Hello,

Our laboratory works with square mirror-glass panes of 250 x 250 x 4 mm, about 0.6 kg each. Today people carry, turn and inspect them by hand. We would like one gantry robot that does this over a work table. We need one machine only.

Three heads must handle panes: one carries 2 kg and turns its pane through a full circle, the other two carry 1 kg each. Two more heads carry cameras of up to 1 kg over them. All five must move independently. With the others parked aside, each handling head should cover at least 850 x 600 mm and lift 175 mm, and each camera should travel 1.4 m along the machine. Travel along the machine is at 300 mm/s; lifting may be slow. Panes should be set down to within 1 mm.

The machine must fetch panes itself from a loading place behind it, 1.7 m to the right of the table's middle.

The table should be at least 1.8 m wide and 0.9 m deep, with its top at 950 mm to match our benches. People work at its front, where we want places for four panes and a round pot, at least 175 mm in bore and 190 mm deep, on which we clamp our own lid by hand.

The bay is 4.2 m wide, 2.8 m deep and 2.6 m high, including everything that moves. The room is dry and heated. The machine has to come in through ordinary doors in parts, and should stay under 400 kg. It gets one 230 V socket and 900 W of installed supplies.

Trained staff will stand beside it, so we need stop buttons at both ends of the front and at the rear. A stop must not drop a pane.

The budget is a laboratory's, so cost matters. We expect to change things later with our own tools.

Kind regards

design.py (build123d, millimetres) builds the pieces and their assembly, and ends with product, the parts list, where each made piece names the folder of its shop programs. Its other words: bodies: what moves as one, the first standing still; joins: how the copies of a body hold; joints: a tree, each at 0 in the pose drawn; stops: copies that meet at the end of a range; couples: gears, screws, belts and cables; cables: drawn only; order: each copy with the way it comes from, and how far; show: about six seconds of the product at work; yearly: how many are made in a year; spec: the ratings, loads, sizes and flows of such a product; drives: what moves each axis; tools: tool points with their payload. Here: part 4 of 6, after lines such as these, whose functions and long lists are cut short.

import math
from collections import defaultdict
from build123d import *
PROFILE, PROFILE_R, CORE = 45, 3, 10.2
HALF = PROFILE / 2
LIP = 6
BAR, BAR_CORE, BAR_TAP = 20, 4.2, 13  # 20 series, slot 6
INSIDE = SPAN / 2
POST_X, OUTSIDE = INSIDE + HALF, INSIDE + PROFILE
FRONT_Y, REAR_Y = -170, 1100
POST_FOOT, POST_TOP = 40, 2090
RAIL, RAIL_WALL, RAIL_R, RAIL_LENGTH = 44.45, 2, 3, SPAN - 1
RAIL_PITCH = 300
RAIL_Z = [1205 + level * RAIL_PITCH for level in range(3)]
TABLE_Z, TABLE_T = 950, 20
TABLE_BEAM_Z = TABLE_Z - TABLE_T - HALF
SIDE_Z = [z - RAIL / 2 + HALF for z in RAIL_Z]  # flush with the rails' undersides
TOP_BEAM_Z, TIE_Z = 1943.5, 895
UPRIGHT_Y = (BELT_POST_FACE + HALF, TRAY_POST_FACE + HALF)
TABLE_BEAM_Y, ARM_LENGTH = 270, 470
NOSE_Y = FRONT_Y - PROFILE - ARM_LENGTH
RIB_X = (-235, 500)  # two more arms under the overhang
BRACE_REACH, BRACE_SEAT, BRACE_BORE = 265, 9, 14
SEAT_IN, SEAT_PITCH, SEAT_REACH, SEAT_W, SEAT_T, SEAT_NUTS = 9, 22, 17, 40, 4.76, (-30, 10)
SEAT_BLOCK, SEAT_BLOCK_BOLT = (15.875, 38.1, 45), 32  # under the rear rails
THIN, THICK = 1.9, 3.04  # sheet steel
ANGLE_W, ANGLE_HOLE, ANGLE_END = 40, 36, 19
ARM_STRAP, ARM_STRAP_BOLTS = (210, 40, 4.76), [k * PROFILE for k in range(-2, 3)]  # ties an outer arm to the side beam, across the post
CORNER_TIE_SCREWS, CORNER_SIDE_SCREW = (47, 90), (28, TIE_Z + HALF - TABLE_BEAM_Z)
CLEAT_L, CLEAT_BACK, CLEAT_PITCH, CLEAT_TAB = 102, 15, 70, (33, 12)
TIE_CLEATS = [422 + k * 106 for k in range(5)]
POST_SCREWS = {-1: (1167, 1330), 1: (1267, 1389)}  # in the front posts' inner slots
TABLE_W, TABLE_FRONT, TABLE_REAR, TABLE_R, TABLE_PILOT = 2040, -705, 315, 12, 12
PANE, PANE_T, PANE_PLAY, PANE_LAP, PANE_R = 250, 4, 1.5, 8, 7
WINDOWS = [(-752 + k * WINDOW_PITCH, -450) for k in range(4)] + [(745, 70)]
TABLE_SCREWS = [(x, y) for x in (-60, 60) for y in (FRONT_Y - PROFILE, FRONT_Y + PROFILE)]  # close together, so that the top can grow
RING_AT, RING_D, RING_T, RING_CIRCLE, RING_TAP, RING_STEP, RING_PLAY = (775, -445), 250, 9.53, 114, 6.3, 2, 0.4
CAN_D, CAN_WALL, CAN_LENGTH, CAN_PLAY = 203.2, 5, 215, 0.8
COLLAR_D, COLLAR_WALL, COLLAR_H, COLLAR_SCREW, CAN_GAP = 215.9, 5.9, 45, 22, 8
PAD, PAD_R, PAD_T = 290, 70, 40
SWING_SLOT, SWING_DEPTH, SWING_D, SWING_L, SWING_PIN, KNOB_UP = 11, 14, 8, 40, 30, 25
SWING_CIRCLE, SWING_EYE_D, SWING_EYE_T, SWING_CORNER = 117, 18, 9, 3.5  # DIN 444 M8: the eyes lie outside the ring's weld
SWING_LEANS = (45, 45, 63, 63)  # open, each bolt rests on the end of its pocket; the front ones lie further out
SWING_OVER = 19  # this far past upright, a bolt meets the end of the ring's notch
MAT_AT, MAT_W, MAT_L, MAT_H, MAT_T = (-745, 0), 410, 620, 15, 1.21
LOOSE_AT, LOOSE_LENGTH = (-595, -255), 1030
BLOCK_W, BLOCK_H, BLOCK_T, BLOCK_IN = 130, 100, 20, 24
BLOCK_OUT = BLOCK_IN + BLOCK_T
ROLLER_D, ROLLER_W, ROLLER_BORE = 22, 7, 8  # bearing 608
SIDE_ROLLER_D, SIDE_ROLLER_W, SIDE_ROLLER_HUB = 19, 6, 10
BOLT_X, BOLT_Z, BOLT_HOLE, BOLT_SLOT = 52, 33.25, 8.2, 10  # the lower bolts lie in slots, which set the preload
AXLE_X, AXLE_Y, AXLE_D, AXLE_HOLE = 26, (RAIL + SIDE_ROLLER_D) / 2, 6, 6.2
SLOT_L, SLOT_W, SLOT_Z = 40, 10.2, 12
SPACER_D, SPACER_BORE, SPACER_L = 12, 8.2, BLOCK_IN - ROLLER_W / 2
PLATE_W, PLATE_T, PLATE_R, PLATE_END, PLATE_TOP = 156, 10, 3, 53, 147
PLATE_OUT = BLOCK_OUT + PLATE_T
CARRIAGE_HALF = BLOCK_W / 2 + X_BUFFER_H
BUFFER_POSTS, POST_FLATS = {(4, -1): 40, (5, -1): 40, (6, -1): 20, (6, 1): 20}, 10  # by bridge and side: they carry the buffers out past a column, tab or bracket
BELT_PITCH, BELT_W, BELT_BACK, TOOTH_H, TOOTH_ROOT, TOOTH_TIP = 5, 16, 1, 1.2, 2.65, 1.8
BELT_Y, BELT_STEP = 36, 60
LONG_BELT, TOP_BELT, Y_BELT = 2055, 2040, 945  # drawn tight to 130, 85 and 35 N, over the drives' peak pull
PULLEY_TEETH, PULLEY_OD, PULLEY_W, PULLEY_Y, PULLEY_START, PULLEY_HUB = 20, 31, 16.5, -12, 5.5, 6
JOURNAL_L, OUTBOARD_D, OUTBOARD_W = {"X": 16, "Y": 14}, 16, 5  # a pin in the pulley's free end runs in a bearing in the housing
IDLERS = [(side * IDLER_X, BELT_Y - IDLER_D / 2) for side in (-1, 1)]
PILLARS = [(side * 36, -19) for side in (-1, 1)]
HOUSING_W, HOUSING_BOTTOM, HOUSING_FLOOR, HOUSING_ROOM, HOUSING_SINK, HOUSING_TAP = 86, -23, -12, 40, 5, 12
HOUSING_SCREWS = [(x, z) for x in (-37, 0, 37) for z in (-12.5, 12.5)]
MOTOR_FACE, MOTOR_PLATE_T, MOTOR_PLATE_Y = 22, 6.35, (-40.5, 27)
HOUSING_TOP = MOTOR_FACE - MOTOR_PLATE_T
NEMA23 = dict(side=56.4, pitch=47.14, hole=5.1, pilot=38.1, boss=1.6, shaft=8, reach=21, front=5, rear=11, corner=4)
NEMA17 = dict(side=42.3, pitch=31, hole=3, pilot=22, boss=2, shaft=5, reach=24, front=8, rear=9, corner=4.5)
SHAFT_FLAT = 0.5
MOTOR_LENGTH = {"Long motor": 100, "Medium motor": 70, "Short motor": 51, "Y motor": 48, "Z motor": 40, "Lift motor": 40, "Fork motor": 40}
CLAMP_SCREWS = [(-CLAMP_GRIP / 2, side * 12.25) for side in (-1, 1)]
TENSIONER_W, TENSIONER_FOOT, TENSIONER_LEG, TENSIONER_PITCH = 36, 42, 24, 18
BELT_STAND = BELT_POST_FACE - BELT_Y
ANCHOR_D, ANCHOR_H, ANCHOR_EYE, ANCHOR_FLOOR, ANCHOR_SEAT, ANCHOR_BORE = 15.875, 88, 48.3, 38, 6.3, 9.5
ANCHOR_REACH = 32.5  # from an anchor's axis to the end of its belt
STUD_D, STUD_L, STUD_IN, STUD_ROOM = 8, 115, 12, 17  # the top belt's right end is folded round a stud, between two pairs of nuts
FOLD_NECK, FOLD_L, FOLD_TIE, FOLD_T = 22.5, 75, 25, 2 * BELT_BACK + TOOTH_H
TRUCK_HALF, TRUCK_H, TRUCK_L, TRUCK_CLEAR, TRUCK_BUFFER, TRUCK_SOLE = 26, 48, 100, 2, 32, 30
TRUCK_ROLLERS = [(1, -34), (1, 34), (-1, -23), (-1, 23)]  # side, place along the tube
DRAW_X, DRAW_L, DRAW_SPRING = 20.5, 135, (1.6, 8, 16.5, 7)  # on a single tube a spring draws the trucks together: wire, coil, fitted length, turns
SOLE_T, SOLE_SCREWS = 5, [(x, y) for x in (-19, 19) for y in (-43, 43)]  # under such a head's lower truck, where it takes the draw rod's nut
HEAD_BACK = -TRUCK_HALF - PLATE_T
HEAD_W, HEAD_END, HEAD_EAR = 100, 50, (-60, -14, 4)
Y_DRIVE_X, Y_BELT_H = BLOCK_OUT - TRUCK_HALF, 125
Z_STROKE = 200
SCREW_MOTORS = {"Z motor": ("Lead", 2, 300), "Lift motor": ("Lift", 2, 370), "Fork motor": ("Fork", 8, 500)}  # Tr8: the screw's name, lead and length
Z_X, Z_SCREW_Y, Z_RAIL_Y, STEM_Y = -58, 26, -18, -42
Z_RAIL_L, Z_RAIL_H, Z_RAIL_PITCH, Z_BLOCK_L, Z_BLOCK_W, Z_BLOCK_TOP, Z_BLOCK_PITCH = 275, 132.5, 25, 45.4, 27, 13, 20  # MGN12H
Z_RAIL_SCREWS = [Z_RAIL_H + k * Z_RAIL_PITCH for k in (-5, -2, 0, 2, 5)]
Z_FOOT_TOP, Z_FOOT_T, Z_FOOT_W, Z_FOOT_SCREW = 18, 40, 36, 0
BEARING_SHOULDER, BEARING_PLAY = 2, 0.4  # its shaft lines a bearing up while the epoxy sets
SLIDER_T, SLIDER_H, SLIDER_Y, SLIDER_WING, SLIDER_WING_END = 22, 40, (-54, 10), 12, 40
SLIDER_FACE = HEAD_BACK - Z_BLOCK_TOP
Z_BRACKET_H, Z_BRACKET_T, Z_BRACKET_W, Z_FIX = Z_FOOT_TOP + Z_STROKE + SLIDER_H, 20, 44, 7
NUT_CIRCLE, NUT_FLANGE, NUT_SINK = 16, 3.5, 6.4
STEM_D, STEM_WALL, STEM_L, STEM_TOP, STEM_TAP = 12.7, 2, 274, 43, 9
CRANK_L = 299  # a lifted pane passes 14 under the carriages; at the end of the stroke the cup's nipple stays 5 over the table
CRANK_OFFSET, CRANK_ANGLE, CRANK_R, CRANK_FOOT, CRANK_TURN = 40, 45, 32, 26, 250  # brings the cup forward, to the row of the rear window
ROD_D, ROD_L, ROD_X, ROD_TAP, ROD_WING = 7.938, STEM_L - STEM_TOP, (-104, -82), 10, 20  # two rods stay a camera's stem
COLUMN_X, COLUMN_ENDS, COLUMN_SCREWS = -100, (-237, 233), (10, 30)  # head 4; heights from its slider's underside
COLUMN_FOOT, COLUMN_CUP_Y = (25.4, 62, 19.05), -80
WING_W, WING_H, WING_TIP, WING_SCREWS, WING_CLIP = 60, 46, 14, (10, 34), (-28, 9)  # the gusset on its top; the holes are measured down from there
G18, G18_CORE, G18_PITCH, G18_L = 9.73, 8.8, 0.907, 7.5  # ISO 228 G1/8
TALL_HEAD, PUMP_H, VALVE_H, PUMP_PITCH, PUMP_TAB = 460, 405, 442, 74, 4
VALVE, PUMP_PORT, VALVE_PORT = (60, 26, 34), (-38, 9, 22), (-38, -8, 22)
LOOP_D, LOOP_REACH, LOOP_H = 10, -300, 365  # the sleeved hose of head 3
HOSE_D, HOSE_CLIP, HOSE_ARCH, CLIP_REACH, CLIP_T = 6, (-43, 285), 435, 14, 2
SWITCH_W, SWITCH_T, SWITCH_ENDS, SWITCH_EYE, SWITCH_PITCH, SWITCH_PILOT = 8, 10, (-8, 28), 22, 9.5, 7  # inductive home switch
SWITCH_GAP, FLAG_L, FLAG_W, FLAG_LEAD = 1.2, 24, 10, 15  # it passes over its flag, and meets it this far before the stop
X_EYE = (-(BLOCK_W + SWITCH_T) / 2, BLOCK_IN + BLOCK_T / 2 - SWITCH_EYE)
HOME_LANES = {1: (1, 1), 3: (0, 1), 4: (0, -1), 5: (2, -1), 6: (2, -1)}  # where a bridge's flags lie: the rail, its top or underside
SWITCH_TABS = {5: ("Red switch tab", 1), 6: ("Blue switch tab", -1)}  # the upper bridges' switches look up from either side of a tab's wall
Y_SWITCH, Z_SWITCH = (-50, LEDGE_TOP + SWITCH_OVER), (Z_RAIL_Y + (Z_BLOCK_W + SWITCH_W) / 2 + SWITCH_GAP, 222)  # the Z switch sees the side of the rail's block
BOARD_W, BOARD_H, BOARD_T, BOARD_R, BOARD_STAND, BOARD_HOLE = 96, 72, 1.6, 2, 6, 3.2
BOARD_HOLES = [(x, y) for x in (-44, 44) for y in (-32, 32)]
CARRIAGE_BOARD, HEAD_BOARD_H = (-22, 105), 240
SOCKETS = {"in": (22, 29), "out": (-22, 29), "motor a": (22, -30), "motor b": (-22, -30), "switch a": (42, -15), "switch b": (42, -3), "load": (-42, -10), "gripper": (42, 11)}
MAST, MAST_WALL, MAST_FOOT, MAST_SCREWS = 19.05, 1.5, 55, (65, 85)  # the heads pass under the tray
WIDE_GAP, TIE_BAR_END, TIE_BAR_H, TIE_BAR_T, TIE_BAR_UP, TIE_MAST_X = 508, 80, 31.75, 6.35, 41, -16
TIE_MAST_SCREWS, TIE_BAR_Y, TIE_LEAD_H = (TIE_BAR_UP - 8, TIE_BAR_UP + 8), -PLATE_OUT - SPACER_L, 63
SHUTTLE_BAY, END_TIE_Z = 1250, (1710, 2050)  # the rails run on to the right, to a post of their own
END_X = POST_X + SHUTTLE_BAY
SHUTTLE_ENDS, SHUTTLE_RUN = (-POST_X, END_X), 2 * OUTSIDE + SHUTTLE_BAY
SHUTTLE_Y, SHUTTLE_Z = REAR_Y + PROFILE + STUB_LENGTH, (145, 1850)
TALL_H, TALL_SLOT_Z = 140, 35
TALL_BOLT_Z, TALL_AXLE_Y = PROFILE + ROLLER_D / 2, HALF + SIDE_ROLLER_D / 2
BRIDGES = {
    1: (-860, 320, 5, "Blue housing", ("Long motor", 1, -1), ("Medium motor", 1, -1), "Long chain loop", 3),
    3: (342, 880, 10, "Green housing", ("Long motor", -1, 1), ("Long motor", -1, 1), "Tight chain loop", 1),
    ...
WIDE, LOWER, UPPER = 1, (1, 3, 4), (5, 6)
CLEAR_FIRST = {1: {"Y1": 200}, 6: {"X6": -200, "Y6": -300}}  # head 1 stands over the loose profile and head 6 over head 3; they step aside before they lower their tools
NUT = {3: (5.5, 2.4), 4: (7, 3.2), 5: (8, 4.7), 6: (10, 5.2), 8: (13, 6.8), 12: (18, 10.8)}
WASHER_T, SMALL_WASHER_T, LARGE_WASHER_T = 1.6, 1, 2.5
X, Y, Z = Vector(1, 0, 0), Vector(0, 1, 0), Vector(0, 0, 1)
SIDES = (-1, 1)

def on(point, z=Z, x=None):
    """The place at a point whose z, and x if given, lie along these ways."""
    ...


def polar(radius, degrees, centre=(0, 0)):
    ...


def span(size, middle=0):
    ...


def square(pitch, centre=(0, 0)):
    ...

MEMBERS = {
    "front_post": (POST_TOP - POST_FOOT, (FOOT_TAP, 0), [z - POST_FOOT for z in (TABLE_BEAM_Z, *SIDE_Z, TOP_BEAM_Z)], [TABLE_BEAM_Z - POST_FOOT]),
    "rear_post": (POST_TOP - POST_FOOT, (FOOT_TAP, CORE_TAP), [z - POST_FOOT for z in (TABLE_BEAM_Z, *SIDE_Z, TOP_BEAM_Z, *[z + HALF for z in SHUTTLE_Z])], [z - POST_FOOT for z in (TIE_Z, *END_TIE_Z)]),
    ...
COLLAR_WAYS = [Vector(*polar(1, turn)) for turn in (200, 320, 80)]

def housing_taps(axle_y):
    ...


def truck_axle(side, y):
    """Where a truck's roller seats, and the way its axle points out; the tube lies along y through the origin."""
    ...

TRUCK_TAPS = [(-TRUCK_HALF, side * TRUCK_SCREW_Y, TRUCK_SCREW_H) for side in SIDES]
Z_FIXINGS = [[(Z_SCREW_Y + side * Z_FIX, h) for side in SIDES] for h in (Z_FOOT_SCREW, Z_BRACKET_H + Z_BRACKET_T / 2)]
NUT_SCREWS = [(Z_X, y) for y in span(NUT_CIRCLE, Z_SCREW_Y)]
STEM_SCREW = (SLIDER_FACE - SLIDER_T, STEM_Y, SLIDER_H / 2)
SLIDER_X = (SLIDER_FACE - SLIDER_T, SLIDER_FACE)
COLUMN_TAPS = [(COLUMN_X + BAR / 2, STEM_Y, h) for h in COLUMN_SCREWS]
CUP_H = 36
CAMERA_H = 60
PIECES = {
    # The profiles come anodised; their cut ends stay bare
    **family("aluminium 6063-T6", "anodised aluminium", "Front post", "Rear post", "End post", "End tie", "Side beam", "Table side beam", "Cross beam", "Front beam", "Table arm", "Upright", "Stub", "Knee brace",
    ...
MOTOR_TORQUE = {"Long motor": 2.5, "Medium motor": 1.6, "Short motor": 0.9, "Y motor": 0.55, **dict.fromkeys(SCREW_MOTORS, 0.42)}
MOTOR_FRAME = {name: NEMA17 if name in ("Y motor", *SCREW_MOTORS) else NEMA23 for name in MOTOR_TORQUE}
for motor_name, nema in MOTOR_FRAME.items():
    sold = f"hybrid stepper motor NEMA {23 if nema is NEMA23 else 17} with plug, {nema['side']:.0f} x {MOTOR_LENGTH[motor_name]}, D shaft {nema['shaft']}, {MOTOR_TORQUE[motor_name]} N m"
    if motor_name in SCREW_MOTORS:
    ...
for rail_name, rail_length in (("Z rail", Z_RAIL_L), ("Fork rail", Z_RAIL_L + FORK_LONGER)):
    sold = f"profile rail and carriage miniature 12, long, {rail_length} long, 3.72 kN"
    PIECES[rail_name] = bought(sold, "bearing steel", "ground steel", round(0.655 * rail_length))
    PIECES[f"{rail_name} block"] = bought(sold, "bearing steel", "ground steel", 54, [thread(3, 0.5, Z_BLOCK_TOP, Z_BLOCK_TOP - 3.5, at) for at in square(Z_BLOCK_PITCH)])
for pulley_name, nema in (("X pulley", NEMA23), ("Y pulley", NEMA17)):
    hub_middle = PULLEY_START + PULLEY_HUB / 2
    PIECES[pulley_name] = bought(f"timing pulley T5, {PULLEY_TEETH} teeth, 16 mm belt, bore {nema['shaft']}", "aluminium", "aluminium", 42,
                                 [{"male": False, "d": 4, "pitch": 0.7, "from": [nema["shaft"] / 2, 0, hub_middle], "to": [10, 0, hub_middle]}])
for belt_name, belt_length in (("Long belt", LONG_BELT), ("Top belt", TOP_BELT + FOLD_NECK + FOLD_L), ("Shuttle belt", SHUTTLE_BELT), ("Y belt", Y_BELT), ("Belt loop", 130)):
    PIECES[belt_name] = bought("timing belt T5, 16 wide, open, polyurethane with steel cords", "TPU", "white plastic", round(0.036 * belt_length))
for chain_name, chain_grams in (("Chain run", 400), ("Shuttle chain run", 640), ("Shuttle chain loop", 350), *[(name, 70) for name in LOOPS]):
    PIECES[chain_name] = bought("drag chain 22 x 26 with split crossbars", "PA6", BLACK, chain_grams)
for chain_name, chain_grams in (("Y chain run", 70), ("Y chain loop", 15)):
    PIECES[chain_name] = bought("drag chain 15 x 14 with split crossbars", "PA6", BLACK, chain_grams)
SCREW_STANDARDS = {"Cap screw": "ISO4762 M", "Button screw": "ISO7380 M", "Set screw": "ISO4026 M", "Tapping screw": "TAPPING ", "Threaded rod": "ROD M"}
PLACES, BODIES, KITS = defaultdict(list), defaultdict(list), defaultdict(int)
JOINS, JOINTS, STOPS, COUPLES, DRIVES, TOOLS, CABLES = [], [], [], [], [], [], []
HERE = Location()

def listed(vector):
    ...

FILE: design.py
class Kit:
    """What is put together on one bench: its place, the body it belongs to, and its steps."""

    def __init__(self, name, at=HERE, body="frame", steps=None, detour=()):
        self.name, self.at, self.body, self.steps, self.detour = name, at, body, [] if steps is None else steps, detour

    def aside(self, name, at=HERE, body=None):
        KITS[name] += 1
        return Kit(f"{name} {KITS[name]}", self.at * at, body or self.body)

    def seen_from(self, at=HERE, body=None):
        return Kit(self.name, self.at * at, body or self.body, self.steps, self.detour)

    def reached(self, *moves):
        """For a place that lies shut in: the further moves that lead from it into the open."""
        return Kit(self.name, self.at, self.body, self.steps, [listed(self.way(move)) for move in moves])

    def point(self, point):
        return (self.at * Pos(Vector(point))).position

    def local(self, point):
        return (self.at.inverse() * Pos(point)).position

    def way(self, way):
        return self.point(way) - self.at.position

    def lay(self, piece, at=HERE, body=None):
        PLACES[piece].append(self.at * at)
        BODIES[body or self.body].append(name := f"{piece}-{len(PLACES[piece])}")
        return name

    def step(self, names, way=None, travel=40, **how):
        if way is not None:
            how.update({"path": [listed(self.way(way) * travel), *self.detour]} if self.detour else {"from": listed(self.way(way)), "travel": travel})
        self.steps.append({"put": names, **how})
        return names

    def put(self, piece, places=(HERE,), way=None, travel=40):
        return self.step([self.lay(piece, at) for at in places], way, travel)

    def stack(self, piece, points, out, travel=40):
        """Copies whose z points out, and that come from there."""
        return self.put(piece, [on(point, out) for point in points], out, travel)

    def screw(self, kind, d, length, points, out, locked=False, travel=0):
        """A locked screw has a dry patch on its thread; a liquid would crack the clear plates."""
        standard = SCREW_STANDARDS[kind]
        piece = f"{kind} {standard.split(' ')[1]}{d}x{length}" + (", thread lock" if locked else "")
        PIECES[piece] = {"bought": f"{standard}{d}x{length}", "finish": "zinc steel"}
        return self.stack(piece, points, out, travel or length + 2)

    def inserts(self, d, points, out, host):
        JOINS.extend([name, host, "press"] for name in self.stack(f"Insert M{d}", points, out, 12))  # knurled and melted in

    def slot_nuts(self, d, points, out, along, kind="Hammer nut"):
        """Hammer nuts behind the lips of a slot: dropped in, then turned a quarter."""
        for point in points:
            turn = {"at": listed(self.point(point)), "axis": listed(self.way(out)), "angle": 90}
            self.step([self.lay(f"{kind} M{d}", on(Vector(point) - out * LIP, out, along))], out, 15, turn=turn)

    def fit(self, kit, way=None, travel=60):
        self.steps.append({"group": kit.name, "steps": kit.steps})
        self.step(["@" + kit.name], way, travel)

    def route(self, *points):
        return [(self.body, self.point(point)) for point in points]


def cable(d, corners, finish="black rubber", bend=None):
    """A cable along corner points, rounded at each."""
    runs, through = list(zip(corners, corners[1:])), []
    room = [(b - a).length * (0.9 if k in (0, len(runs) - 1) else 0.5) for k, ((_, a), (_, b)) in enumerate(runs)]
    cuts = [0, *[min(bend or 3.5 * d, *pair) for pair in zip(room, room[1:])], 0]
    for ((body, a), (next_body, b)), start, end in zip(runs, cuts, cuts[1:]):
        way = (b - a).normalized()
        if not start or (b - a).length - start - end > 1:
            through.append([body, listed(a + way * start), listed(way)])
        through.append([next_body, listed(b - way * end), listed(way)])
    CABLES.append({"d": d, "finish": finish, "through": through})


# ---- frame


def bolted(frame, piece, start, along, ends=SIDES):
    """A length of profile with a central bolt in its ends, to be slid into the slots of its neighbours."""
    length = MEMBERS[PIECES[piece]["folder"]][0]
    kit = frame.aside(piece.lower(), on(start, -X if along is Z else Z, along))
    kit.member = kit.put(piece)[0]
    for end in ends:
        kit.stack("Central bolt", [(length / 2 + end * (length / 2 + LIP), 0, 0)], X * end)
    return kit


def fit_angle(kit, corner, a, b, legs=2, across=False):
    """An angle whose legs run along a and b, screwed to the slot under the first or under both."""
    seats = [(Vector(corner) + along * (HALF if across else ANGLE_HOLE), out, along) for along, out in ((a, b), (b, a))[:legs]]
    for point, out, along in seats:
        kit.slot_nuts(5, [point], out, a.cross(b) if across else along)
    name = kit.put("Table angle" if across else "Angle", [on(corner, b, a)], (a + b).normalized() if legs == 2 else b)[0]
    for point, out, _ in seats:
        kit.screw("Button screw", 5, 12, [point + out * THICK], out)
    return name


def fit_brace(frame, corner, along):
    """A knee brace under the beam that leaves a post along a way."""
    corner, toward = Vector(corner), (Z - along).normalized()
    seats = [(corner + along * BRACE_REACH, -Z, along), (corner - Z * BRACE_REACH, along, Z)]
    for point, out, slot in seats:
        frame.slot_nuts(8, [point], out, slot)
    frame.put("Knee brace", [on((seats[0][0] + seats[1][0]) / 2, toward, along + Z)], -toward, 80)
    for point, out, _ in seats:
        frame.screw("Cap screw", 8, 20, [point + out * BRACE_SEAT], out)


def fit_anchor(kit, x, y, z, washer=0):
    kit.slot_nuts(5, [(x, y, z)], Z, Y)
    if washer:
        kit.stack("Washer M8", [(x, y, z)], Z)
    kit.put("Belt anchor", [on((x, y, z + washer), Z, X * math.copysign(1, x))], Z)
    kit.reached(Z * ANCHOR_H).screw("Cap screw", 5, 50, [(x, y, z + washer + ANCHOR_FLOOR)], Z)


def fit_belt_stud(beam):
    """Hangs from a top side beam. Its lower end drops into the slot of the next beam."""
    stud = beam.seen_from(beam.at.inverse() * Pos(POST_X, -BELT_Y - FOLD_T / 2, 0))
    under, floor, nut = TOP_BEAM_Z - HALF, SIDE_Z[2] + HALF, NUT[8][1]
    low, high = span(STUD_ROOM, RAIL_Z[2] + BLOCK_H / 2 - HOUSING_BOTTOM)
    stud.slot_nuts(8, [(0, 0, under)], -Z, Y)
    stud.screw("Threaded rod", STUD_D, STUD_L, [(0, 0, under + STUD_IN - STUD_L)], -Z)
    stud.stack("Washer M8", [(0, 0, under)], -Z, STUD_L)
    for z in (under - WASHER_T, high + 2 * nut, high + nut, low, low - nut, floor + WASHER_T + nut):
        stud.stack("Nut M8", [(0, 0, z)], -Z, STUD_L)
    stud.stack("Washer M8", [(0, 0, floor + WASHER_T)], -Z)


def fit_arm_strap(frame, side):
    face = frame.seen_from(on((side * OUTSIDE, FRONT_Y, TABLE_BEAM_Z), X * side, Y))
    for x in ARM_STRAP_BOLTS:
        face.slot_nuts(8, [(x, 0, 0)], Z, X if x else Y)
    face.put("Arm strap", way=Z)
    face.screw("Cap screw", 8, 16, [(x, 0, ARM_STRAP[2]) for x in ARM_STRAP_BOLTS], Z)


def fit_corner_bracket(frame, side):
    corner, inward = Vector(side * INSIDE, REAR_Y - HALF, TIE_Z + HALF), X * -side
    seats = [([corner + inward * x - Z * HALF for x in CORNER_TIE_SCREWS], -Y, X), ([corner - (0, *CORNER_SIDE_SCREW)], inward, Y)]
    for points, out, along in seats:
        frame.slot_nuts(5, points, out, along)
    frame.put("Left corner bracket" if side < 0 else "Right corner bracket", [on(corner, -Z, inward)], Z, 60)
    for points, out, _ in seats:
        frame.screw("Button screw", 5, 12, [point + out * THIN for point in points], out)


def fit_cleats(frame, xs, y, z, tab):
    """On top of a beam along x, with their tabs up or down."""
    seats = [Vector(at, y, z) for x in xs for at in span(CLEAT_PITCH, x)]
    frame.slot_nuts(5, seats, Z, X)
    frame.put("Cleat", [on((x, y, z + THIN * (tab.Z < 0)), tab, X) for x in xs], Z)
    frame.screw("Button screw", 5, 12, [point + Z * THIN for point in seats], Z)


def build_frame(frame):
    """Gives the side beams at the rails' levels and the shuttle's upper stubs, left and right."""
    posts = []
    for piece, xs, y in (("Front post", span(2 * POST_X), FRONT_Y), ("Rear post", span(2 * POST_X), REAR_Y), ("End post", [END_X], REAR_Y)):
        for x in xs:
            posts.append(post := frame.aside("post", Pos(x, y, 0)))
            post.put(piece, [on((0, 0, POST_FOOT), -X, Z)])
            foot = post.aside("foot")
            foot.step([foot.lay("Foot stud"), foot.lay("Foot base")])
            foot.stack("Nut M12", [(0, 0, POST_FOOT - NUT[12][1])], Z, 55)
            post.fit(foot, -Z)
            frame.steps.append({"group": post.name, "steps": post.steps})
    frame.step(["@" + post.name for post in posts])
    front, down = FRONT_Y + HALF, POST_TOP - TIE_Z + PROFILE
    bed = frame.aside("table bed")
    bed.fit(bolted(frame, "Cross beam", (-INSIDE, TABLE_BEAM_Y, TABLE_BEAM_Z), X))
    for side in SIDES:
        bed.fit(bolted(frame, "Table side beam", (side * POST_X, front, TABLE_BEAM_Z), Y), Y, 480)
    frame.fit(bed, Z, down)
    sill = frame.aside("table sill")
    sill.fit(bolted(frame, "Cross beam", (-INSIDE, FRONT_Y, TABLE_BEAM_Z), X))
    for x in RIB_X:
        sill.fit(bolted(frame, "Table arm", (x, FRONT_Y - HALF, TABLE_BEAM_Z), -Y), X, OUTSIDE - x)
    frame.fit(sill, Z, down)
    frame.fit(bolted(frame, "Cross beam", (-INSIDE, REAR_Y, TIE_Z), X), Z, down)
    for side in SIDES:
        root = Vector(side * POST_X, FRONT_Y - HALF, TABLE_BEAM_Z)
        frame.fit(bolted(frame, "Table arm", root, -Y, ends=(1,)), -Y)
        fit_angle(frame, root - Z * HALF, -Y, -Z)
        fit_brace(frame, root - Z * HALF, -Y)
        fit_arm_strap(frame, side)
        fit_corner_bracket(frame, side)
        for y, z in ((FRONT_Y, TABLE_BEAM_Z), (REAR_Y, TIE_Z)):
            fit_angle(frame, (side * INSIDE, y, z - HALF), X * -side, -Z)
            fit_brace(frame, (side * INSIDE, y, z - HALF), X * -side)
    frame.put("Front beam", [Pos(-OUTSIDE, NOSE_Y, TABLE_BEAM_Z)], X, 2 * OUTSIDE + 10)
    for z in END_TIE_Z:
        frame.fit(bolted(frame, "End tie", (OUTSIDE, REAR_Y, z), X), Z, POST_TOP - z + PROFILE)
    beams = {}
    for side, rail_end in zip(SIDES, SHUTTLE_ENDS):
        x, ladder = side * POST_X, frame.aside("side ladder")
        for level, z in enumerate(SIDE_Z):
            beam = bolted(frame, "Side beam", (x, front, z), Y)
            ladder.fit(beam, Y if level else None, 280)
            beams[side, level] = beam.member
            if level < len(UPRIGHT_Y):
                ladder.fit(bolted(frame, "Upright", (x, UPRIGHT_Y[level], z + HALF), Z), -Y, 280)
        frame.fit(ladder, Z, POST_TOP - SIDE_Z[0] + PROFILE)
        top_beam = bolted(frame, "Side beam", (x, front, TOP_BEAM_Z), Y)
        if side < 0:
            fit_anchor(frame, x, -BELT_Y, SIDE_Z[2] + HALF, WASHER_T)
        else:
            fit_belt_stud(top_beam)
        frame.fit(top_beam, Z, 200)
        for z in (*SIDE_Z, TOP_BEAM_Z):
            fit_angle(frame, (x, front, z - HALF), Y, -Z)
        for z in SHUTTLE_Z:  # before the belt brackets cover the key's way through the post
            stub = bolted(frame, "Stub", (rail_end, REAR_Y + HALF, z + HALF), Y, ends=(-1,))
            frame.fit(stub, Z, POST_TOP - z + HALF)
        beams[side, "stub"] = stub.member
        seats = [Vector(side * INSIDE, FRONT_Y, z) for z in POST_SCREWS[side]]
        frame.slot_nuts(8, seats, X * -side, Z)
        frame.stack("Washer M8", seats, X * -side)
        frame.screw("Cap screw", 8, 12, [point - X * (side * WASHER_T) for point in seats], X * -side)
    fit_brace(frame, (END_X - HALF, REAR_Y, END_TIE_Z[0] - HALF), -X)
    fit_cleats(frame, TIE_CLEATS, REAR_Y, TIE_Z + HALF, -Z)
    return beams


def bridge_gap(n):
    return WIDE_GAP if n == WIDE else 0


def overhang(n, side):
    """From a bridge's (first) carriage to the tips of its buffers."""
    return CARRIAGE_HALF + BUFFER_POSTS.get((n, side), 0) + bridge_gap(n) * (side > 0)


def x_ends(n):
    """Where a bridge stands at each end of its travel, with its neighbours parked."""
    row = LOWER if n in LOWER else UPPER
    return [side * (INSIDE - overhang(n, side) - sum(overhang(other, -1) + overhang(other, 1) for other in row if (other - n) * side > 0)) for side in SIDES]


def fit_flag(kit, host, eye, out, along, lead=FLAG_LEAD):
    """Under the place where a switch's eye stands at the stop; the eye comes against the way along."""
    JOINS.append([*kit.put("Home flag", [on(Vector(eye) + along * (lead - FLAG_L / 2), out, along)], out, 10), host, "glue"])


def build_rails(frame):
    for level, z in enumerate(RAIL_Z):
        ends = [(frame.seen_from(on((side * INSIDE, y, z - RAIL / 2), Z, X * side)), y) for side in SIDES for y in (0, REAR_Y)]
        for end, rear in ends:
            if rear:
                end.slot_nuts(8, [(0, 0, -SEAT_BLOCK_BOLT)], -X, Z)
                end.put("Rail seat block", way=-X)
                end.stack("Washer M8", [(-SEAT_BLOCK[0], 0, -SEAT_BLOCK_BOLT)], -X)
                end.screw("Cap screw", 8, 30, [(-SEAT_BLOCK[0] - WASHER_T, 0, -SEAT_BLOCK_BOLT)], -X)
            else:
                hand = round(end.way(Y).Y)
                nuts = [hand * y for y in SEAT_NUTS]
                end.slot_nuts(5, [(HALF, y, 0) for y in nuts], -Z, Y)
                end.put("Rail seat", [Pos(0, 0, -SEAT_T) if hand > 0 else Rot(180, 0, 0)], -Z)
                end.screw("Button screw", 5, 16, [(HALF, y, -SEAT_T) for y in nuts], -Z)
        for y, way, travel in ((0, -Y, 250), (REAR_Y, Y, 60)):
            rail = frame.aside("rail", Pos(0, y, z))
            tube = rail.put("X rail")
            for side in SIDES:
                JOINS.append([*rail.put("Nut bar", [on((side * (INSIDE - SEAT_IN), 0, RAIL_WALL - RAIL / 2), Z, Y)], X * side), *tube, "glue"])
            for n, (flag_level, face) in HOME_LANES.items():
                if flag_level == level:
                    lane = SWITCH_TABS[n][1] if n in UPPER else -way.Y
                    fit_flag(rail, *tube, (x_ends(n)[0] + X_EYE[0] + bridge_gap(n) * (y > 0), lane * X_EYE[1], face * RAIL / 2), Z * face, X)
            frame.fit(rail, way, travel)
        for end, rear in ends:
            kind, length, under = ("Cap screw", 55, SEAT_BLOCK[2]) if rear else ("Button screw", 16, SEAT_T)
            end.screw(kind, 5, length, [(-SEAT_IN, y, -under) for y in span(SEAT_PITCH)], -Z, travel=length + BAR)

def build_table(frame):
    under = TABLE_Z - TABLE_T
    for x, y in TABLE_SCREWS:
        out = Y if y > FRONT_Y else -Y
        fit_angle(frame, Vector(x, y, under) - out * HALF, -Z, out, legs=1, across=True)
    top = frame.put("Table top", [Pos(0, 0, under)], -Y, TABLE_REAR - TABLE_FRONT + 20)[0]
    frame.screw("Tapping screw", 3.5, 13, [(x, y, under - THICK) for x, y in TABLE_SCREWS], -Z)
    fixture = frame.seen_from(Pos(*RING_AT, TABLE_Z) * Rot(0, 0, 45))
    fixture.put("Ring pad", way=Z)
    for k, lean in enumerate(SWING_LEANS):
        swing = fixture.aside("swing bolt", Rot(0, 0, 90 * k) * Pos(SWING_CIRCLE, 0, PAD_T - SWING_D / 2) * Rot(0, lean, 0), f"swing bolt {k + 1}")
        swing.put("Swing bolt")
        swing.step([swing.lay(piece, Pos(0, 0, KNOB_UP)) for piece in ("Knob hub", "Knob")], Z)
        swing.step([swing.lay("Swing pin", on((0, -SWING_PIN / 2, 0), Y), "frame")], Y)
        fixture.fit(swing, Z)
        JOINTS.append({"name": f"swing {k + 1}", "type": "hinge", "on": "frame", "moves": swing.body, "at": listed(swing.at.position), "axis": listed(swing.way(Y)),
                       "range": [-lean - SWING_OVER, 0], "holds_by": "hand"})  # its knob also screws along the bolt
    foot = PAD_T + RING_T - CAN_LENGTH
    can = fixture.aside("can")
    JOINS.append([*can.put("Can", [Pos(0, 0, foot)]), *can.put("Clamping ring", [Pos(0, 0, PAD_T)], Z), "weld"])
    fixture.fit(can, Z, CAN_LENGTH + 70)
    fixture.screw("Cap screw", 5, 65, [(*polar(RING_CIRCLE, turn), -TABLE_T) for turn in range(45, 360, 90)], -Z)
    lid = fixture.aside("can lid", Pos(0, 0, foot - CAN_GAP))
    JOINS.append([*lid.put("Can collar"), *lid.put("Can bottom", [Pos(0, 0, -THICK)], -Z), "weld"])
    fixture.fit(lid, -Z)
    for way in COLLAR_WAYS:
        fixture.screw("Button screw", 5, 12, [way * (COLLAR_D / 2) + Z * (foot - CAN_GAP + COLLAR_SCREW)], way)
    panes = [Pos(*at, TABLE_Z - PANE_T) for at in WINDOWS[:3]] + [Pos(*at, TABLE_Z) * Rot(0, 0, turn) for at, turn in zip(WINDOWS[3:], (5, -14))]
    mat = frame.put("Black tray", [Pos(*MAT_AT, TABLE_Z)], Z)
    JOINS.extend([name, top, "rests"] for name in frame.put("Pane", panes, Z) + mat)
    JOINS.append([*frame.put("Loose profile", [on((*LOOSE_AT, TABLE_Z + MAT_T + HALF), X, Y)], Z), *mat, "rests"])


# ---- units that every axis shares


def omega_drive(parent, at, motor, housing, joint, threads=()):
    """Motor, pulley and two idlers in their housing."""
    kit, nema = parent.aside("drive", at), MOTOR_FRAME[motor]
    face, rotor, axis = kit.seen_from(on((0, PULLEY_Y, MOTOR_FACE), -Z)), f"rotor of {kit.name}", "Y" if nema is NEMA17 else "X"
    _, stator, shaft = face.step([face.lay(f"{motor} caps"), face.lay(f"{motor} stator"), face.lay(f"{motor} shaft", body=rotor)])
    kit.put(f"{axis} motor plate", [Pos(0, 0, HOUSING_TOP)], -Z)
    if nema is NEMA23:
        face.screw("Cap screw", 5, 12, [(*at, -nema["front"]) for at in square(nema["pitch"])], -Z, locked=True)
    else:
        face.screw("Cap screw", 3, 10, [(*at, MOTOR_PLATE_T) for at in square(nema["pitch"])], Z, locked=True)
    turning = face.seen_from(body=rotor)
    wheel = turning.aside("pulley")
    pulley = wheel.put(f"{axis} pulley")[0]
    JOINS.append([*wheel.stack(f"{axis} journal", [(0, 0, MOTOR_FACE - HOUSING_FLOOR + OUTBOARD_W - JOURNAL_L[axis])], Z), pulley, "glue"])
    turning.fit(wheel, Z)
    turning.screw("Set screw", 4, 6, [(nema["shaft"] / 2 - SHAFT_FLAT + 6, 0, PULLEY_START + PULLEY_HUB / 2)], X, locked=True)
    kit.stack("Idler spacer", [(*at, HOUSING_TOP) for at in IDLERS], -Z)
    kit.stack("Idler", [(*at, 0) for at in IDLERS], -Z)
    bearing = kit.stack(f"{axis} outboard bearing", [(0, PULLEY_Y, HOUSING_FLOOR)], -Z)[0]
    case = kit.put(housing, way=-Z, travel=50)[0]
    JOINS.append([bearing, case, "glue"])
    if threads:
        kit.inserts(6, threads, -Z, case)
    kit.screw("Cap screw", 5, 40, [(*at, HOUSING_BOTTOM + HOUSING_SINK) for at in IDLERS + PILLARS], -Z, locked=True)
    kit.loop, kit.motor = kit.lay("Belt loop"), [stator, shaft]
    kit.pull = MOTOR_TORQUE[motor] / 2 * 1000 * math.tau / (PULLEY_TEETH * BELT_PITCH)
    kit.leads = face.point((0, 0, nema["rear"] / 2 - MOTOR_LENGTH[motor]))
    JOINTS.append({"name": rotor, "type": "hinge", "on": kit.body, "moves": rotor, "at": listed(face.at.position), "axis": listed(kit.way(Z))})
    kit.rotor, kit.joint, kit.pulley = rotor, joint, pulley
    return kit


def thread_belt(kit, belt, drives):
    """Each pulley draws its drive along the fixed belt, 100 mm a turn."""
    kit.step([belt, *[drive.loop for drive in drives]], in_place="threaded")
    COUPLES.extend({"follows": drive.rotor, "drive": drive.joint, "between": [drive.pulley, belt], "belt": drive.loop} for drive in drives)


def belt_clamp(kit, end, outward, back):
    """Clamps the belt that ends here; back is the way its smooth side faces."""
    clamp = kit.seen_from(on(end, back, outward))
    clamp.put("Belt clamp", way=-X, travel=10)
    return clamp


def close_clamps(clamps):
    for clamp in clamps:
        clamp.put("Clamp cover", way=Z, travel=4)
        clamp.screw("Cap screw", 3, 8, [(*at, THIN) for at in CLAMP_SCREWS], Z)


def fit_x_belt(frame, y, z, back, drives):
    """A belt along x, drawn tight from brackets on the face of two uprights."""
    face, clamps = y + BELT_STAND, []
    for side in SIDES:
        x, corner = side * POST_X, frame.reached(X * (-side * PROFILE))
        frame.slot_nuts(5, [(x, face, h) for h in span(TENSIONER_PITCH, z)], -Y, Z)
        frame.put("Belt bracket", [on((side * OUTSIDE, face, z), -Y, X * -side)], X * side, 50)
        corner.screw("Button screw", 5, 12, [(x, face - THICK, h) for h in span(TENSIONER_PITCH, z)], -Y)
        clamps.append(belt_clamp(corner, (side * LONG_BELT / 2, y, z), X * side, back))
        frame.screw("Cap screw", 5, 30, [(side * OUTSIDE, y, z)], X * side, locked=True)
    thread_belt(frame, frame.lay("Long belt", on((0, y, z - BELT_W / 2), Z, Z.cross(back))), drives)
    close_clamps(clamps)


def anchor_clamp(frame, x, y, z):
    """The clamp by which an anchor post draws its belt tight."""
    out = X * math.copysign(1, x)
    clamp = belt_clamp(frame.reached(out * -PROFILE), Vector(x, y, z) - out * ANCHOR_REACH, out, Y)
    frame.screw("Cap screw", 5, 25, [Vector(x, y, z) + out * ANCHOR_SEAT], out, locked=True)
    return clamp


def fit_top_belt(frame, y, z, drives):
    clamp, eye = anchor_clamp(frame, -POST_X, y, z), frame.seen_from(on((POST_X, y - FOLD_T / 2, z), Z, -X))
    thread_belt(frame, belt := eye.lay("Top belt", Pos(0, 0, -BELT_W / 2)), drives)
    JOINS.append([*eye.step([eye.lay("Belt tie", Pos(FOLD_TIE, 0, 0))], in_place="tied"), belt, "tie"])
    close_clamps([clamp])


def fit_board(kit, at):
    """Gives the way out of each of the board's sockets."""
    seat = kit.seen_from(at)
    seat.stack("Board spacer", [(*hole, 0) for hole in BOARD_HOLES], Z)
    seat.put("Node board", [Pos(0, 0, BOARD_STAND)], Z)
    seat.screw("Cap screw", 3, 16, [(*hole, BOARD_STAND + BOARD_T) for hole in BOARD_HOLES], Z, travel=36)
    return {name: seat.route((*at, BOARD_STAND + BOARD_T), (*at, BOARD_STAND + 32)) for name, at in SOCKETS.items()}


def fit_switch(kit, point, out, toward, nose, way=None, screw=("Tapping screw", 2.2)):
    """A home switch on a face, its eye looking toward the flag. Gives the place where its lead leaves."""
    point, z = Vector(point), nose.cross(toward)
    kit.put("Home switch", [on(point if z.dot(out) > 0 else point + out * SWITCH_T, z, nose)], out if way is None else way, 20)
    kit.screw(*screw, 16, [point + out * SWITCH_T + nose * s for s in span(SWITCH_PITCH)], out)
    return kit.route(point + out * (SWITCH_T / 2) + nose * SWITCH_ENDS[0])


def slide(name, carrier, body, at, way, ends, pull, motor, speed, **more):
    JOINTS.append({"name": name, "type": "slide", "on": carrier, "moves": body, "at": listed(at), "axis": listed(way), "range": list(ends), **more})
    DRIVES.append({"joint": name, "by": motor, "rated": round(pull), "peak": round(1.6 * pull), "speed": speed})


def stops(joint, ends, pairs):
    STOPS.extend({"joint": joint, "at": at, "between": list(pair)} for at, pair in zip(ends, pairs))


# ---- roller blocks: y runs across the rail, from the bolts' heads to their nuts

# What sits on each bolt between the cheeks: the piece, where its seat lies, and the way it faces.
# The nut holds roller and bolt to the outer cheek; the setting nut places the inner cheek, and so preloads the side rollers
TUBE_STACK = [("Roller spacer", -BLOCK_IN, Y), ("Roller", -ROLLER_W / 2, Y), ("Nut M8", ROLLER_W / 2, Y), ("Setting nut M8", BLOCK_IN, -Y)]
TALL_STACK = [("Short spacer", -BLOCK_IN, Y), ("Roller", -SPACER_L / 2, -Y), ("Middle spacer", -SPACER_L / 2, Y), ("Roller", SPACER_L / 2, Y), ("Short spacer", BLOCK_IN, -Y)]
TUBE_BLOCK = dict(plate="Roller plate", high=BLOCK_H, bolt=BOLT_Z, slot=SLOT_Z, axle=(AXLE_X, AXLE_Y), stack=TUBE_STACK)
FLOAT_BLOCK = {**TUBE_BLOCK, "plate": "Float plate", "slot": 0}
DRIVEN_FLOAT_BLOCK = {**TUBE_BLOCK, "slot": 0}
TALL_BLOCK = dict(plate="Shuttle roller plate", high=TALL_H, bolt=TALL_BOLT_Z, slot=TALL_SLOT_Z, axle=(AXLE_X, TALL_AXLE_Y), stack=TALL_STACK)


def bolt_points(block, y, heights=(0,), rows=SIDES):
    return [(side * BOLT_X, y, h + row * block["bolt"]) for h in heights for row in rows for side in SIDES]


def axle_points(block, sides, z):
    return [(x * block["axle"][0], side * block["axle"][1], z) for side in sides for x in SIDES]


def side_rollers(kit, block, side):
    if block["slot"]:
        kit.put("Side roller", [Pos(point) for z in span(2 * block["slot"]) for point in axle_points(block, [side], z)], Y * side, 25)


def fit_cheek(kit, block, side, h, way, driven):
    """One plate of a block, with its side rollers unless a drive's bolts are to be their axles."""
    place = on((0, side * BLOCK_IN, 0), Y * side, X * -side)
    if driven or not block["slot"]:
        kit.put(block["plate"], [Pos(0, 0, h) * place], way, 120)
        return
    cheek = kit.aside("cheek", Pos(0, 0, h))
    cheek.put(block["plate"], [place])
    side_rollers(cheek, block, side)
    cheek.screw("Cap screw", 6, block["high"] + 10, axle_points(block, [side], block["high"] / 2), Z)
    cheek.stack("Lock nut M6", axle_points(block, [side], -block["high"] / 2), -Z)
    kit.fit(cheek, way, 120)


def through_bolts(kit, points, length):
    kit.stack(f"Flange screw M8x{length}", points, -Y, length + 2)


def fit_rollers(kit, block, heights):
    for piece, y, facing in block["stack"]:
        kit.put(piece, [on(point, facing) for point in bolt_points(block, y, heights)], Y, 100)


def short_carriage(kit, block, bolt_length, drive=None):
    """One roller block, closed round its rail; a drive stands on top of it."""
    half = kit.aside("half block")
    fit_cheek(half, block, -1, 0, None, drive)
    through_bolts(half, bolt_points(block, -BLOCK_OUT), bolt_length)
    fit_rollers(half, block, (0,))
    kit.fit(half, -Y, 120)
    fit_cheek(kit, block, 1, 0, Y, drive)
    if drive:
        for side in SIDES:
            side_rollers(kit, block, side)
        kit.fit(drive, Z, 20)
        kit.screw("Cap screw", 6, block["high"] + 10, axle_points(block, SIDES, -block["high"] / 2), -Z, locked=True)


def half_carriage(half, block, drive, tied):
    """An outer plate with its drive, and with the bolts, outer cheeks and rollers of two blocks."""
    heights, middle = (0, RAIL_PITCH), RAIL_PITCH / 2
    bolts = bolt_points(block, -PLATE_OUT, heights)
    if tied:
        half.put("Roller spacer", [on(point, -Y) for point in bolts[-2:]], Y)
    piece = {1: "High drive plate", 0: "Middle drive plate", -1: "Low drive plate"}[drive.belt] if drive else "Plain outer plate"
    plate = half.put(piece, [on((0, -BLOCK_OUT, middle), -Y)], Y if tied else None)
    if drive:
        half.fit(drive, Y)
        half.screw("Tapping screw", 3.5, 19, [(x, -PLATE_OUT, middle + drive.belt * BELT_STEP + h) for x, h in HOUSING_SCREWS], -Y)
    if tied:
        through_bolts(half, [(x, TIE_BAR_Y - TIE_BAR_T, h) for x, _, h in bolts[-2:]], 150)
    studs = bolts[:4] if block is TUBE_BLOCK else []
    through_bolts(half, bolts[len(studs):-2 if tied else None], 120)
    if studs:
        half.screw("Threaded rod", 8, 135, [Vector(point) - Y * 16 for point in studs], -Y)
        half.stack("Flange nut M8", studs, -Y)
    for h in heights:
        fit_cheek(half, block, -1, h, Y, False)
    fit_rollers(half, block, heights)
    return plate


def tall_carriages(kit, block, drive, xs):
    """Closes a carriage round two rails, or two that a bar ties together; the first has the drive."""
    half, tied = kit.aside("half carriage"), len(xs) > 1
    if tied:
        bar = half.seen_from(Pos(WIDE_GAP / 2, TIE_BAR_Y, RAIL_PITCH))
        bar.put("Tie bar", [on((0, 0, 0), -Y)])
        if block is TUBE_BLOCK:
            bar.put("Tie mast", [Pos(TIE_MAST_X, -TIE_BAR_T - MAST / 2, 0)], -Y)
            bar.screw("Button screw", 5, 35, [(TIE_MAST_X, 0, h) for h in TIE_MAST_SCREWS], Y)
            bar.stack("Nut M5", [(TIE_MAST_X, -TIE_BAR_T - MAST, h) for h in TIE_MAST_SCREWS], -Y)
    kit.plate, *_ = [half_carriage(half.seen_from(Pos(x, 0, 0)), block, None if x else drive, tied) for x in xs]
    kit.fit(half, -Y, 120)
    for x in xs:
        for h in (0, RAIL_PITCH):
            fit_cheek(kit.seen_from(Pos(x, 0, 0)), block, 1, h, Y, False)


# ---- heads


def fit_truck(head, piece, at, ends=SIDES):
    """Gives the truck's buffers, which it has at these ends."""
    truck = head.aside("truck", at)
    host = truck.put(piece)[0]
    truck.inserts(5, TRUCK_TAPS, -X, host)
    for side in SIDES:
        axles = [truck_axle(*roller) for roller in TRUCK_ROLLERS if roller[0] == side]
        out = axles[0][1]
        truck.inserts(6, [point for point, _ in axles], out, host)
        truck.stack("Side roller", [point + out * (SIDE_ROLLER_HUB / 2) for point, _ in axles], out)
        truck.screw("Button screw", 6, 25, [point + out * SIDE_ROLLER_HUB for point, _ in axles], out, locked=True)
    buffers = []
    for end in ends:
        truck.inserts(4, [(0, end * TRUCK_L / 2, TRUCK_BUFFER)], Y * end, host)
        buffers += truck.stack("Buffer", [(0, end * TRUCK_L / 2, TRUCK_BUFFER)], Y * end)
    if piece == "Sole truck":
        truck.put("Truck sole", [Pos(0, 0, TRUCK_H)], Z)
        truck.screw("Tapping screw", 3.5, 13, [(*at, TRUCK_H + SOLE_T) for at in SOLE_SCREWS], Z)
    head.fit(truck, X)
    head.seen_from(at).screw("Button screw", 5, 20, [Vector(point) - X * PLATE_T for point in TRUCK_TAPS], -X)
    return buffers


def fit_draw_rod(head):
    """Its spring keeps all eight rollers on a single tube, with 118 N."""
    seat = TRUCK_H + SMALL_WASHER_T
    head.screw("Threaded rod", 5, DRAW_L, [(DRAW_X, 0, -seat - SOLE_T - 7)], -Z)
    head.stack("Washer M5", [(DRAW_X, 0, -TRUCK_H - SOLE_T)], -Z)
    head.stack("Lock nut M5", [(DRAW_X, 0, -seat - SOLE_T)], -Z)
    for piece, h in (("Washer M5", TRUCK_H), ("Draw spring", seat), ("Washer M5", seat + DRAW_SPRING[2]), ("Lock nut M5", seat + DRAW_SPRING[2] + SMALL_WASHER_T)):
        head.reached(X * HEAD_W).stack(piece, [(DRAW_X, 0, h)], Z, 29)


def fit_y_drive(head, n, chain=True):
    head.drive = omega_drive(head, on((Y_DRIVE_X, 0, Y_BELT_H), Z, -Y), "Y motor", "Green housing", f"Y{n}", housing_taps(AXLE_Y)[-1:] if chain else ())
    head.fit(head.drive, X)
    head.screw("Tapping screw", 3.5, 19, [(HEAD_BACK, at, Y_BELT_H + h) for at, h in HOUSING_SCREWS], -X)


def fit_head_board(head):
    head.sockets = fit_board(head, on((-TRUCK_HALF, 0, HEAD_BOARD_H), X))
    motor = head.local(head.drive.leads)
    cable(4, head.sockets["motor b"] + head.route(motor + (0, -48, 16), motor - Y * 44, motor - Y * (NEMA17["side"] / 2)))
    return head.sockets


def fit_rail(head, moving, piece, y, middle, screws, block_h):
    """A profile rail on the back of a plate. Gives its block."""
    _, block = head.step([head.lay(piece, on((HEAD_BACK, y, middle), -X, Z)), moving.lay(f"{piece} block", on((HEAD_BACK, y, block_h), -X, Z))], -X)
    head.screw("Cap screw", 3, 12, [(HEAD_BACK - 3.5, y, h) for h in screws], -X)
    return block


def screw_motor(kit, motor, face, moving, nut_at, joint, way=None):
    """A motor whose shaft is a lead screw that points down. Gives its fixed and its turning part."""
    name, lead, length = SCREW_MOTORS[motor]
    spindle, at = f"{name.lower()} screw {len(PLACES[f'{name} screw']) + 1}", on(face, -Z)
    parts = [kit.lay(f"{motor} caps", at), kit.lay(f"{motor} stator", at), kit.lay(f"{name} screw", at, spindle), moving.lay(f"{name} nut", nut_at)]
    _, stator, screw, nut = kit.step(parts, way, length + 5)
    JOINTS.append({"name": spindle, "type": "hinge", "on": kit.body, "moves": spindle, "at": listed(kit.point(face)), "axis": listed(kit.way(Z))})
    COUPLES.append({"follows": spindle, "drive": joint, "ratio": -360 / lead, "between": [screw, nut], "unit": True})  # motor, screw and nut are sold as one
    return [stator, screw]


def fit_slider(tool, piece, d, inserts, out):
    kit = tool.aside("slider")
    slider = kit.put(piece)[0]
    kit.inserts(d, inserts, out, slider)
    tool.fit(kit, -X)
    tool.screw("Cap screw", 3, 25, [(SLIDER_X[0], *at) for at in square(Z_BLOCK_PITCH, (Z_RAIL_Y, SLIDER_H / 2))], -X, locked=True)
    return slider


def fit_steady(head, piece, face):
    steady = head.aside("screw steady", Pos(Z_X, Z_SCREW_Y, Z_FOOT_TOP - Z_FOOT_T))
    foot = steady.put(piece)[0]
    JOINS.append([*steady.put("Screw bearing", [Pos(0, 0, BEARING_SHOULDER)], Z), foot, "glue"])
    head.fit(steady, -X)
    head.screw("Tapping screw", 3.5, 19, [(face, *at) for at in Z_FIXINGS[0]], X)
    return foot


def fit_screw_drive(head, tool, motor, piece, joint, height, face):
    """Gives the motor's two parts, and its bracket."""
    lift, length = head.aside("lift", Pos(Z_X, Z_SCREW_Y, height)), SCREW_MOTORS[motor][2]
    parts = screw_motor(lift, motor, (0, 0, Z_BRACKET_T), tool, Pos(Z_X, Z_SCREW_Y, SLIDER_WING), joint)
    bracket = lift.put(piece, way=-Z, travel=length + 5)[0]
    lift.screw("Cap screw", 3, 20, [(*at, 4) for at in square(NEMA17["pitch"])], -Z, locked=True)
    head.fit(lift, Z, length + 80)
    head.screw("Tapping screw", 3.5, 19, [(face, Z_SCREW_Y + side * Z_FIX, height + Z_BRACKET_T / 2) for side in SIDES], X)
    tool.reached(Z * -NUT_FLANGE, X * -HEAD_W).screw("Cap screw", 3, 12, [(*at, NUT_FLANGE) for at in NUT_SCREWS], -Z, locked=True)
    return parts, bracket


def fit_vacuum(kit, pump_at, valve_at):
    """Pump and valve, and the hose between them. Gives the ways out of the pump's leads, the valve's leads and the valve's outlet."""
    pump, valve = kit.seen_from(pump_at), kit.seen_from(valve_at)
    for seat, piece in ((pump, "Vacuum pump"), (valve, "Vacuum valve")):
        seat.put(piece, way=Z)
        seat.screw("Cap screw", 3, 12, [(x, 0, PUMP_TAB) for x in span(PUMP_PITCH)], Z)
    cable(HOSE_D, pump.route(PUMP_PORT, X * -24 + PUMP_PORT) + valve.route(X * -24 + VALVE_PORT, VALVE_PORT))  # vacuum hose
    return [seat.route((30, 0, 16), (57, 0, 16)) for seat in (pump, valve)] + [valve.route((0, 0, VALVE[2] + 8))]


def put_cup(kit, point):
    return kit.step([kit.lay(piece, Pos(point)) for piece in ("Cup fitting", "Suction cup")], -Z)[1]


def clamp_stem(tool, stem, fitting):
    tool.fit(stem, -Z, STEM_L + 50)
    tool.screw("Set screw", 4, 8, [(Z_X - STEM_D / 2 - 8, *STEM_SCREW[1:])], -X, locked=True)
    tool.put(fitting, [on((Z_X, STEM_Y, STEM_TOP), -Z)], Z)


def fit_camera(head, tool):
    """The camera's stud holds the bracket to the stem, and two rods stay it."""
    stem = tool.aside("tool", Pos(0, STEM_Y, -ROD_L))
    stem.put("Stay bracket", [on((0, 0, 0), -Z)])
    stem.stack("Stay rod", [(x, 0, 0) for x in ROD_X], Z)
    stem.screw("Button screw", 4, 10, [(x, 0, -THIN) for x in ROD_X], -Z)
    stem.stack("Tool stem", [(Z_X, 0, 0)], Z)
    tip = stem.step([stem.lay(piece, Pos(Z_X, 0, -THIN)) for piece in ("Camera", "Camera lens")], -Z)[1]
    clamp_stem(tool, stem, "Cable gland")
    tool.screw("Cap screw", 4, 20, [(x, STEM_Y, SLIDER_WING) for x in ROD_X], Z, locked=True)
    clip = head.seen_from(on((-TRUCK_HALF, *HOSE_CLIP), X, -Y))
    clip.put("Hose clip", way=Z)
    clip.screw("Button screw", 4, 10, [(0, 0, CLIP_T)], Z)
    eye = (CLIP_T + HOSE_D / 2 - TRUCK_HALF, HOSE_CLIP[0] - CLIP_REACH)
    arch = HOSE_ARCH - (Z_FOOT_TOP + Z_STROKE - head.local(tool.at.position).Z) / 2
    over = head.route((14, eye[1], 240), (*eye, 240), (*eye, arch), (Z_X, STEM_Y, arch))  # the arch stands free, and sinks by half of the stroke
    cable(HOSE_D, head.sockets["out"] + over + tool.route((Z_X, STEM_Y, STEM_TOP), (Z_X, STEM_Y, G18_L - THIN - ROD_L)))
    return tip, stem.point((Z_X, 0, -THIN - CAMERA_H))


def fit_head_vacuum(head, side):
    """On the left or the right of the plate, above the upper tube. Gives the valve's outlet."""
    face, edge = HEAD_BACK if side < 0 else -TRUCK_HALF, -side * (HEAD_W / 2 + 7)
    pump, valve, outlet = fit_vacuum(head, *[on((face, 0, h), X * side, Y * -side) for h in (PUMP_H, VALVE_H)])
    for d, socket, x, leads, finish in ((2.5, "load", -22, pump, "red plastic"), (3.5, "gripper", -28, valve, "grey rubber")):
        cable(d, head.sockets[socket] + head.route((16, edge, 255), (x, edge, 275), (x, edge, PUMP_H - 15)) + leads[::-1], finish)
    return outlet


def fit_cranked_cup(head, tool):
    stem = tool.aside("tool", Pos(Z_X, STEM_Y, STEM_TOP - CRANK_L) * Rot(0, 0, CRANK_TURN))
    stem.put("Cranked stem")
    tip = put_cup(stem, (CRANK_OFFSET, 0, 0))
    clamp_stem(tool, stem, "Hose fitting")
    loop = head.route((LOOP_REACH, 0, VALVE_H), (LOOP_REACH, STEM_Y, LOOP_H), (Z_X, STEM_Y, LOOP_H - 30))
    cable(LOOP_D, fit_head_vacuum(head, -1) + loop + tool.route((Z_X, STEM_Y, STEM_TOP + 16)), bend=42)  # vacuum hose
    return tip, stem.point((CRANK_OFFSET, 0, -CUP_H))


def fit_column(head, tool):
    """The cup stands before the column's foot; its hose runs up to a clip on the gusset, near the head's top."""
    low, high = COLUMN_ENDS
    column, sole, cup_y = tool.aside("tool", Pos(COLUMN_X, STEM_Y, 0)), low - COLUMN_FOOT[2], COLUMN_CUP_Y - STEM_Y
    column.put("Tool column", [on((0, 0, 0), X, Z)])
    column.put("Column foot", [Pos(0, 0, sole)], -Z)
    column.screw("Cap screw", 5, 30, [(0, 0, sole)], -Z, locked=True)
    tip = put_cup(column, (0, cup_y, sole))
    column.put("Hose fitting", [on((0, cup_y, low), -Z)], Z)
    wing, clip = column.seen_from(on((0, -BAR / 2, high), -Y)), Vector(WING_CLIP[0], -WING_CLIP[1])
    wing.put("Column gusset", way=Z)
    wing.screw("Button screw", 5, 35, [(0, -down, THICK) for down in WING_SCREWS], Z)
    wing.stack("Washer M5", [(0, -down, -BAR) for down in WING_SCREWS], -Z)
    wing.stack("Lock nut M5", [(0, -down, -BAR - SMALL_WASHER_T) for down in WING_SCREWS], -Z)
    wing.put("Hose clip", [on(clip + Z * THICK, Z, -X)], Z)
    wing.screw("Button screw", 4, 12, [clip + Z * (THICK + CLIP_T)], Z)
    wing.stack("Lock nut M4", [clip], -Z)
    tool.fit(column, -X)
    tool.screw("Button screw", 5, 30, [Vector(point) - X * BAR for point in COLUMN_TAPS], -X)
    eye = clip + (-CLIP_REACH, 0, THICK + CLIP_T + HOSE_D / 2)
    slack = head.route((42, 0, VALVE_H), (42, -85, VALVE_H + 20), (-70, -85, VALVE_H + 32))
    cable(HOSE_D, fit_head_vacuum(head, 1) + slack + wing.route(eye + Y * 42, eye - Y * 50) + column.route((0, -16, high - 130), (0, -16, low + 130), (0, cup_y, low + 70), (0, cup_y, low + 16)))  # vacuum hose
    return tip, column.point((0, cup_y, sole - CUP_H))


def put_tubes(head, body, y, heights, reach=0):
    """Pushed through the trucks of a head that stands this far along them."""
    head.seen_from(body=body).put("Y tube", [on((0, REAR_Y / 2 - y, h), X + Z, Y) for h in heights], Y, y + reach + 20)


def build_head(bridge, n):
    (_, y, lowered), top = BRIDGES[n][:3], bridge.top
    piece, d, inserts, fit_tool = {3: ("Z slider", 4, [STEM_SCREW], fit_cranked_cup), 4: ("Column slider", 5, COLUMN_TAPS, fit_column)}.get(n, ("Rod slider", 4, [STEM_SCREW], fit_camera))
    head = bridge.aside("head", Pos(0, y, 0), f"head {n}")
    head.put("Tall head plate" if top else "Head plate", [on((HEAD_BACK, 0, 0), X)])
    fit_y_drive(head, n)
    if not top:
        fit_truck(head, "Upper truck", HERE)
    tool = head.seen_from(Pos(0, 0, Z_FOOT_TOP + Z_STROKE - lowered), f"slide {n}")
    fit_rail(head, tool, "Z rail", Z_RAIL_Y, Z_RAIL_H, Z_RAIL_SCREWS, SLIDER_H / 2)
    z_switch = fit_switch(head, (HEAD_BACK, *Z_SWITCH), -X, -Y, Z)
    y_switch = fit_switch(head, (HEAD_BACK, *Y_SWITCH), -X, -Z, -Y)
    slider = fit_slider(tool, piece, d, inserts, -X)
    foot = fit_steady(head, "Z foot", -TRUCK_HALF)
    head.buffers = fit_truck(head, "Lower truck" if top else "Sole truck", Rot(180, 0, 0))[::-1]
    if not top:
        fit_draw_rod(head)
    motor, bracket = fit_screw_drive(head, tool, "Z motor", "Z bracket", f"Z{n}", Z_BRACKET_H, -TRUCK_HALF)
    if top:
        fit_truck(head, "Upper truck", Pos(0, 0, top))
    sockets = fit_head_board(head)
    tip, at = fit_tool(head, tool)
    put_tubes(head, bridge.body, y, sorted({0, top}))
    ends = (lowered - Z_STROKE, lowered)
    slide(f"Z{n}", head.body, tool.body, tool.point((SLIDER_FACE, Z_RAIL_Y, SLIDER_H / 2)), Z, ends, 150, motor, 20, after=CLEAR_FIRST.get(n, {}))
    stops(f"Z{n}", ends, [(slider, foot), (slider, bracket)])
    TOOLS.append({"on": tip, "at": listed(at), "payload_kg": 1})

    edge, side, beside_plate = HEAD_W / 2 + 7, NEMA17["side"] / 2, SWITCH_T / 2 - TRUCK_HALF
    z_motor = Z_BRACKET_H + Z_BRACKET_T + MOTOR_LENGTH["Z motor"]
    cable(4, sockets["motor a"] + head.route((0, edge + 5, 212), (Z_X, edge + 5, 215), (Z_X, edge + 5, z_motor - 5), (Z_X, Z_SCREW_Y + side, z_motor - 5)))
    behind, dip = HEAD_BACK - SWITCH_T / 2, HEAD_EAR[1] - 10
    round_plate = [(beside_plate, -edge, 90), (beside_plate, -edge, dip), (behind, -edge, dip), (behind, -32, dip), (behind, -32, Y_SWITCH[1])]
    cable(2.5, sockets["switch a"] + head.route((0, edge - 3, 200), (beside_plate, edge - 3, 90), *round_plate) + y_switch, "red plastic")
    cable(2.5, sockets["switch b"] + head.route((6, edge, 228), (0, edge, 195), (behind, edge, 195), (behind, Z_SWITCH[0], 195)) + z_switch, "red plastic")
    return head
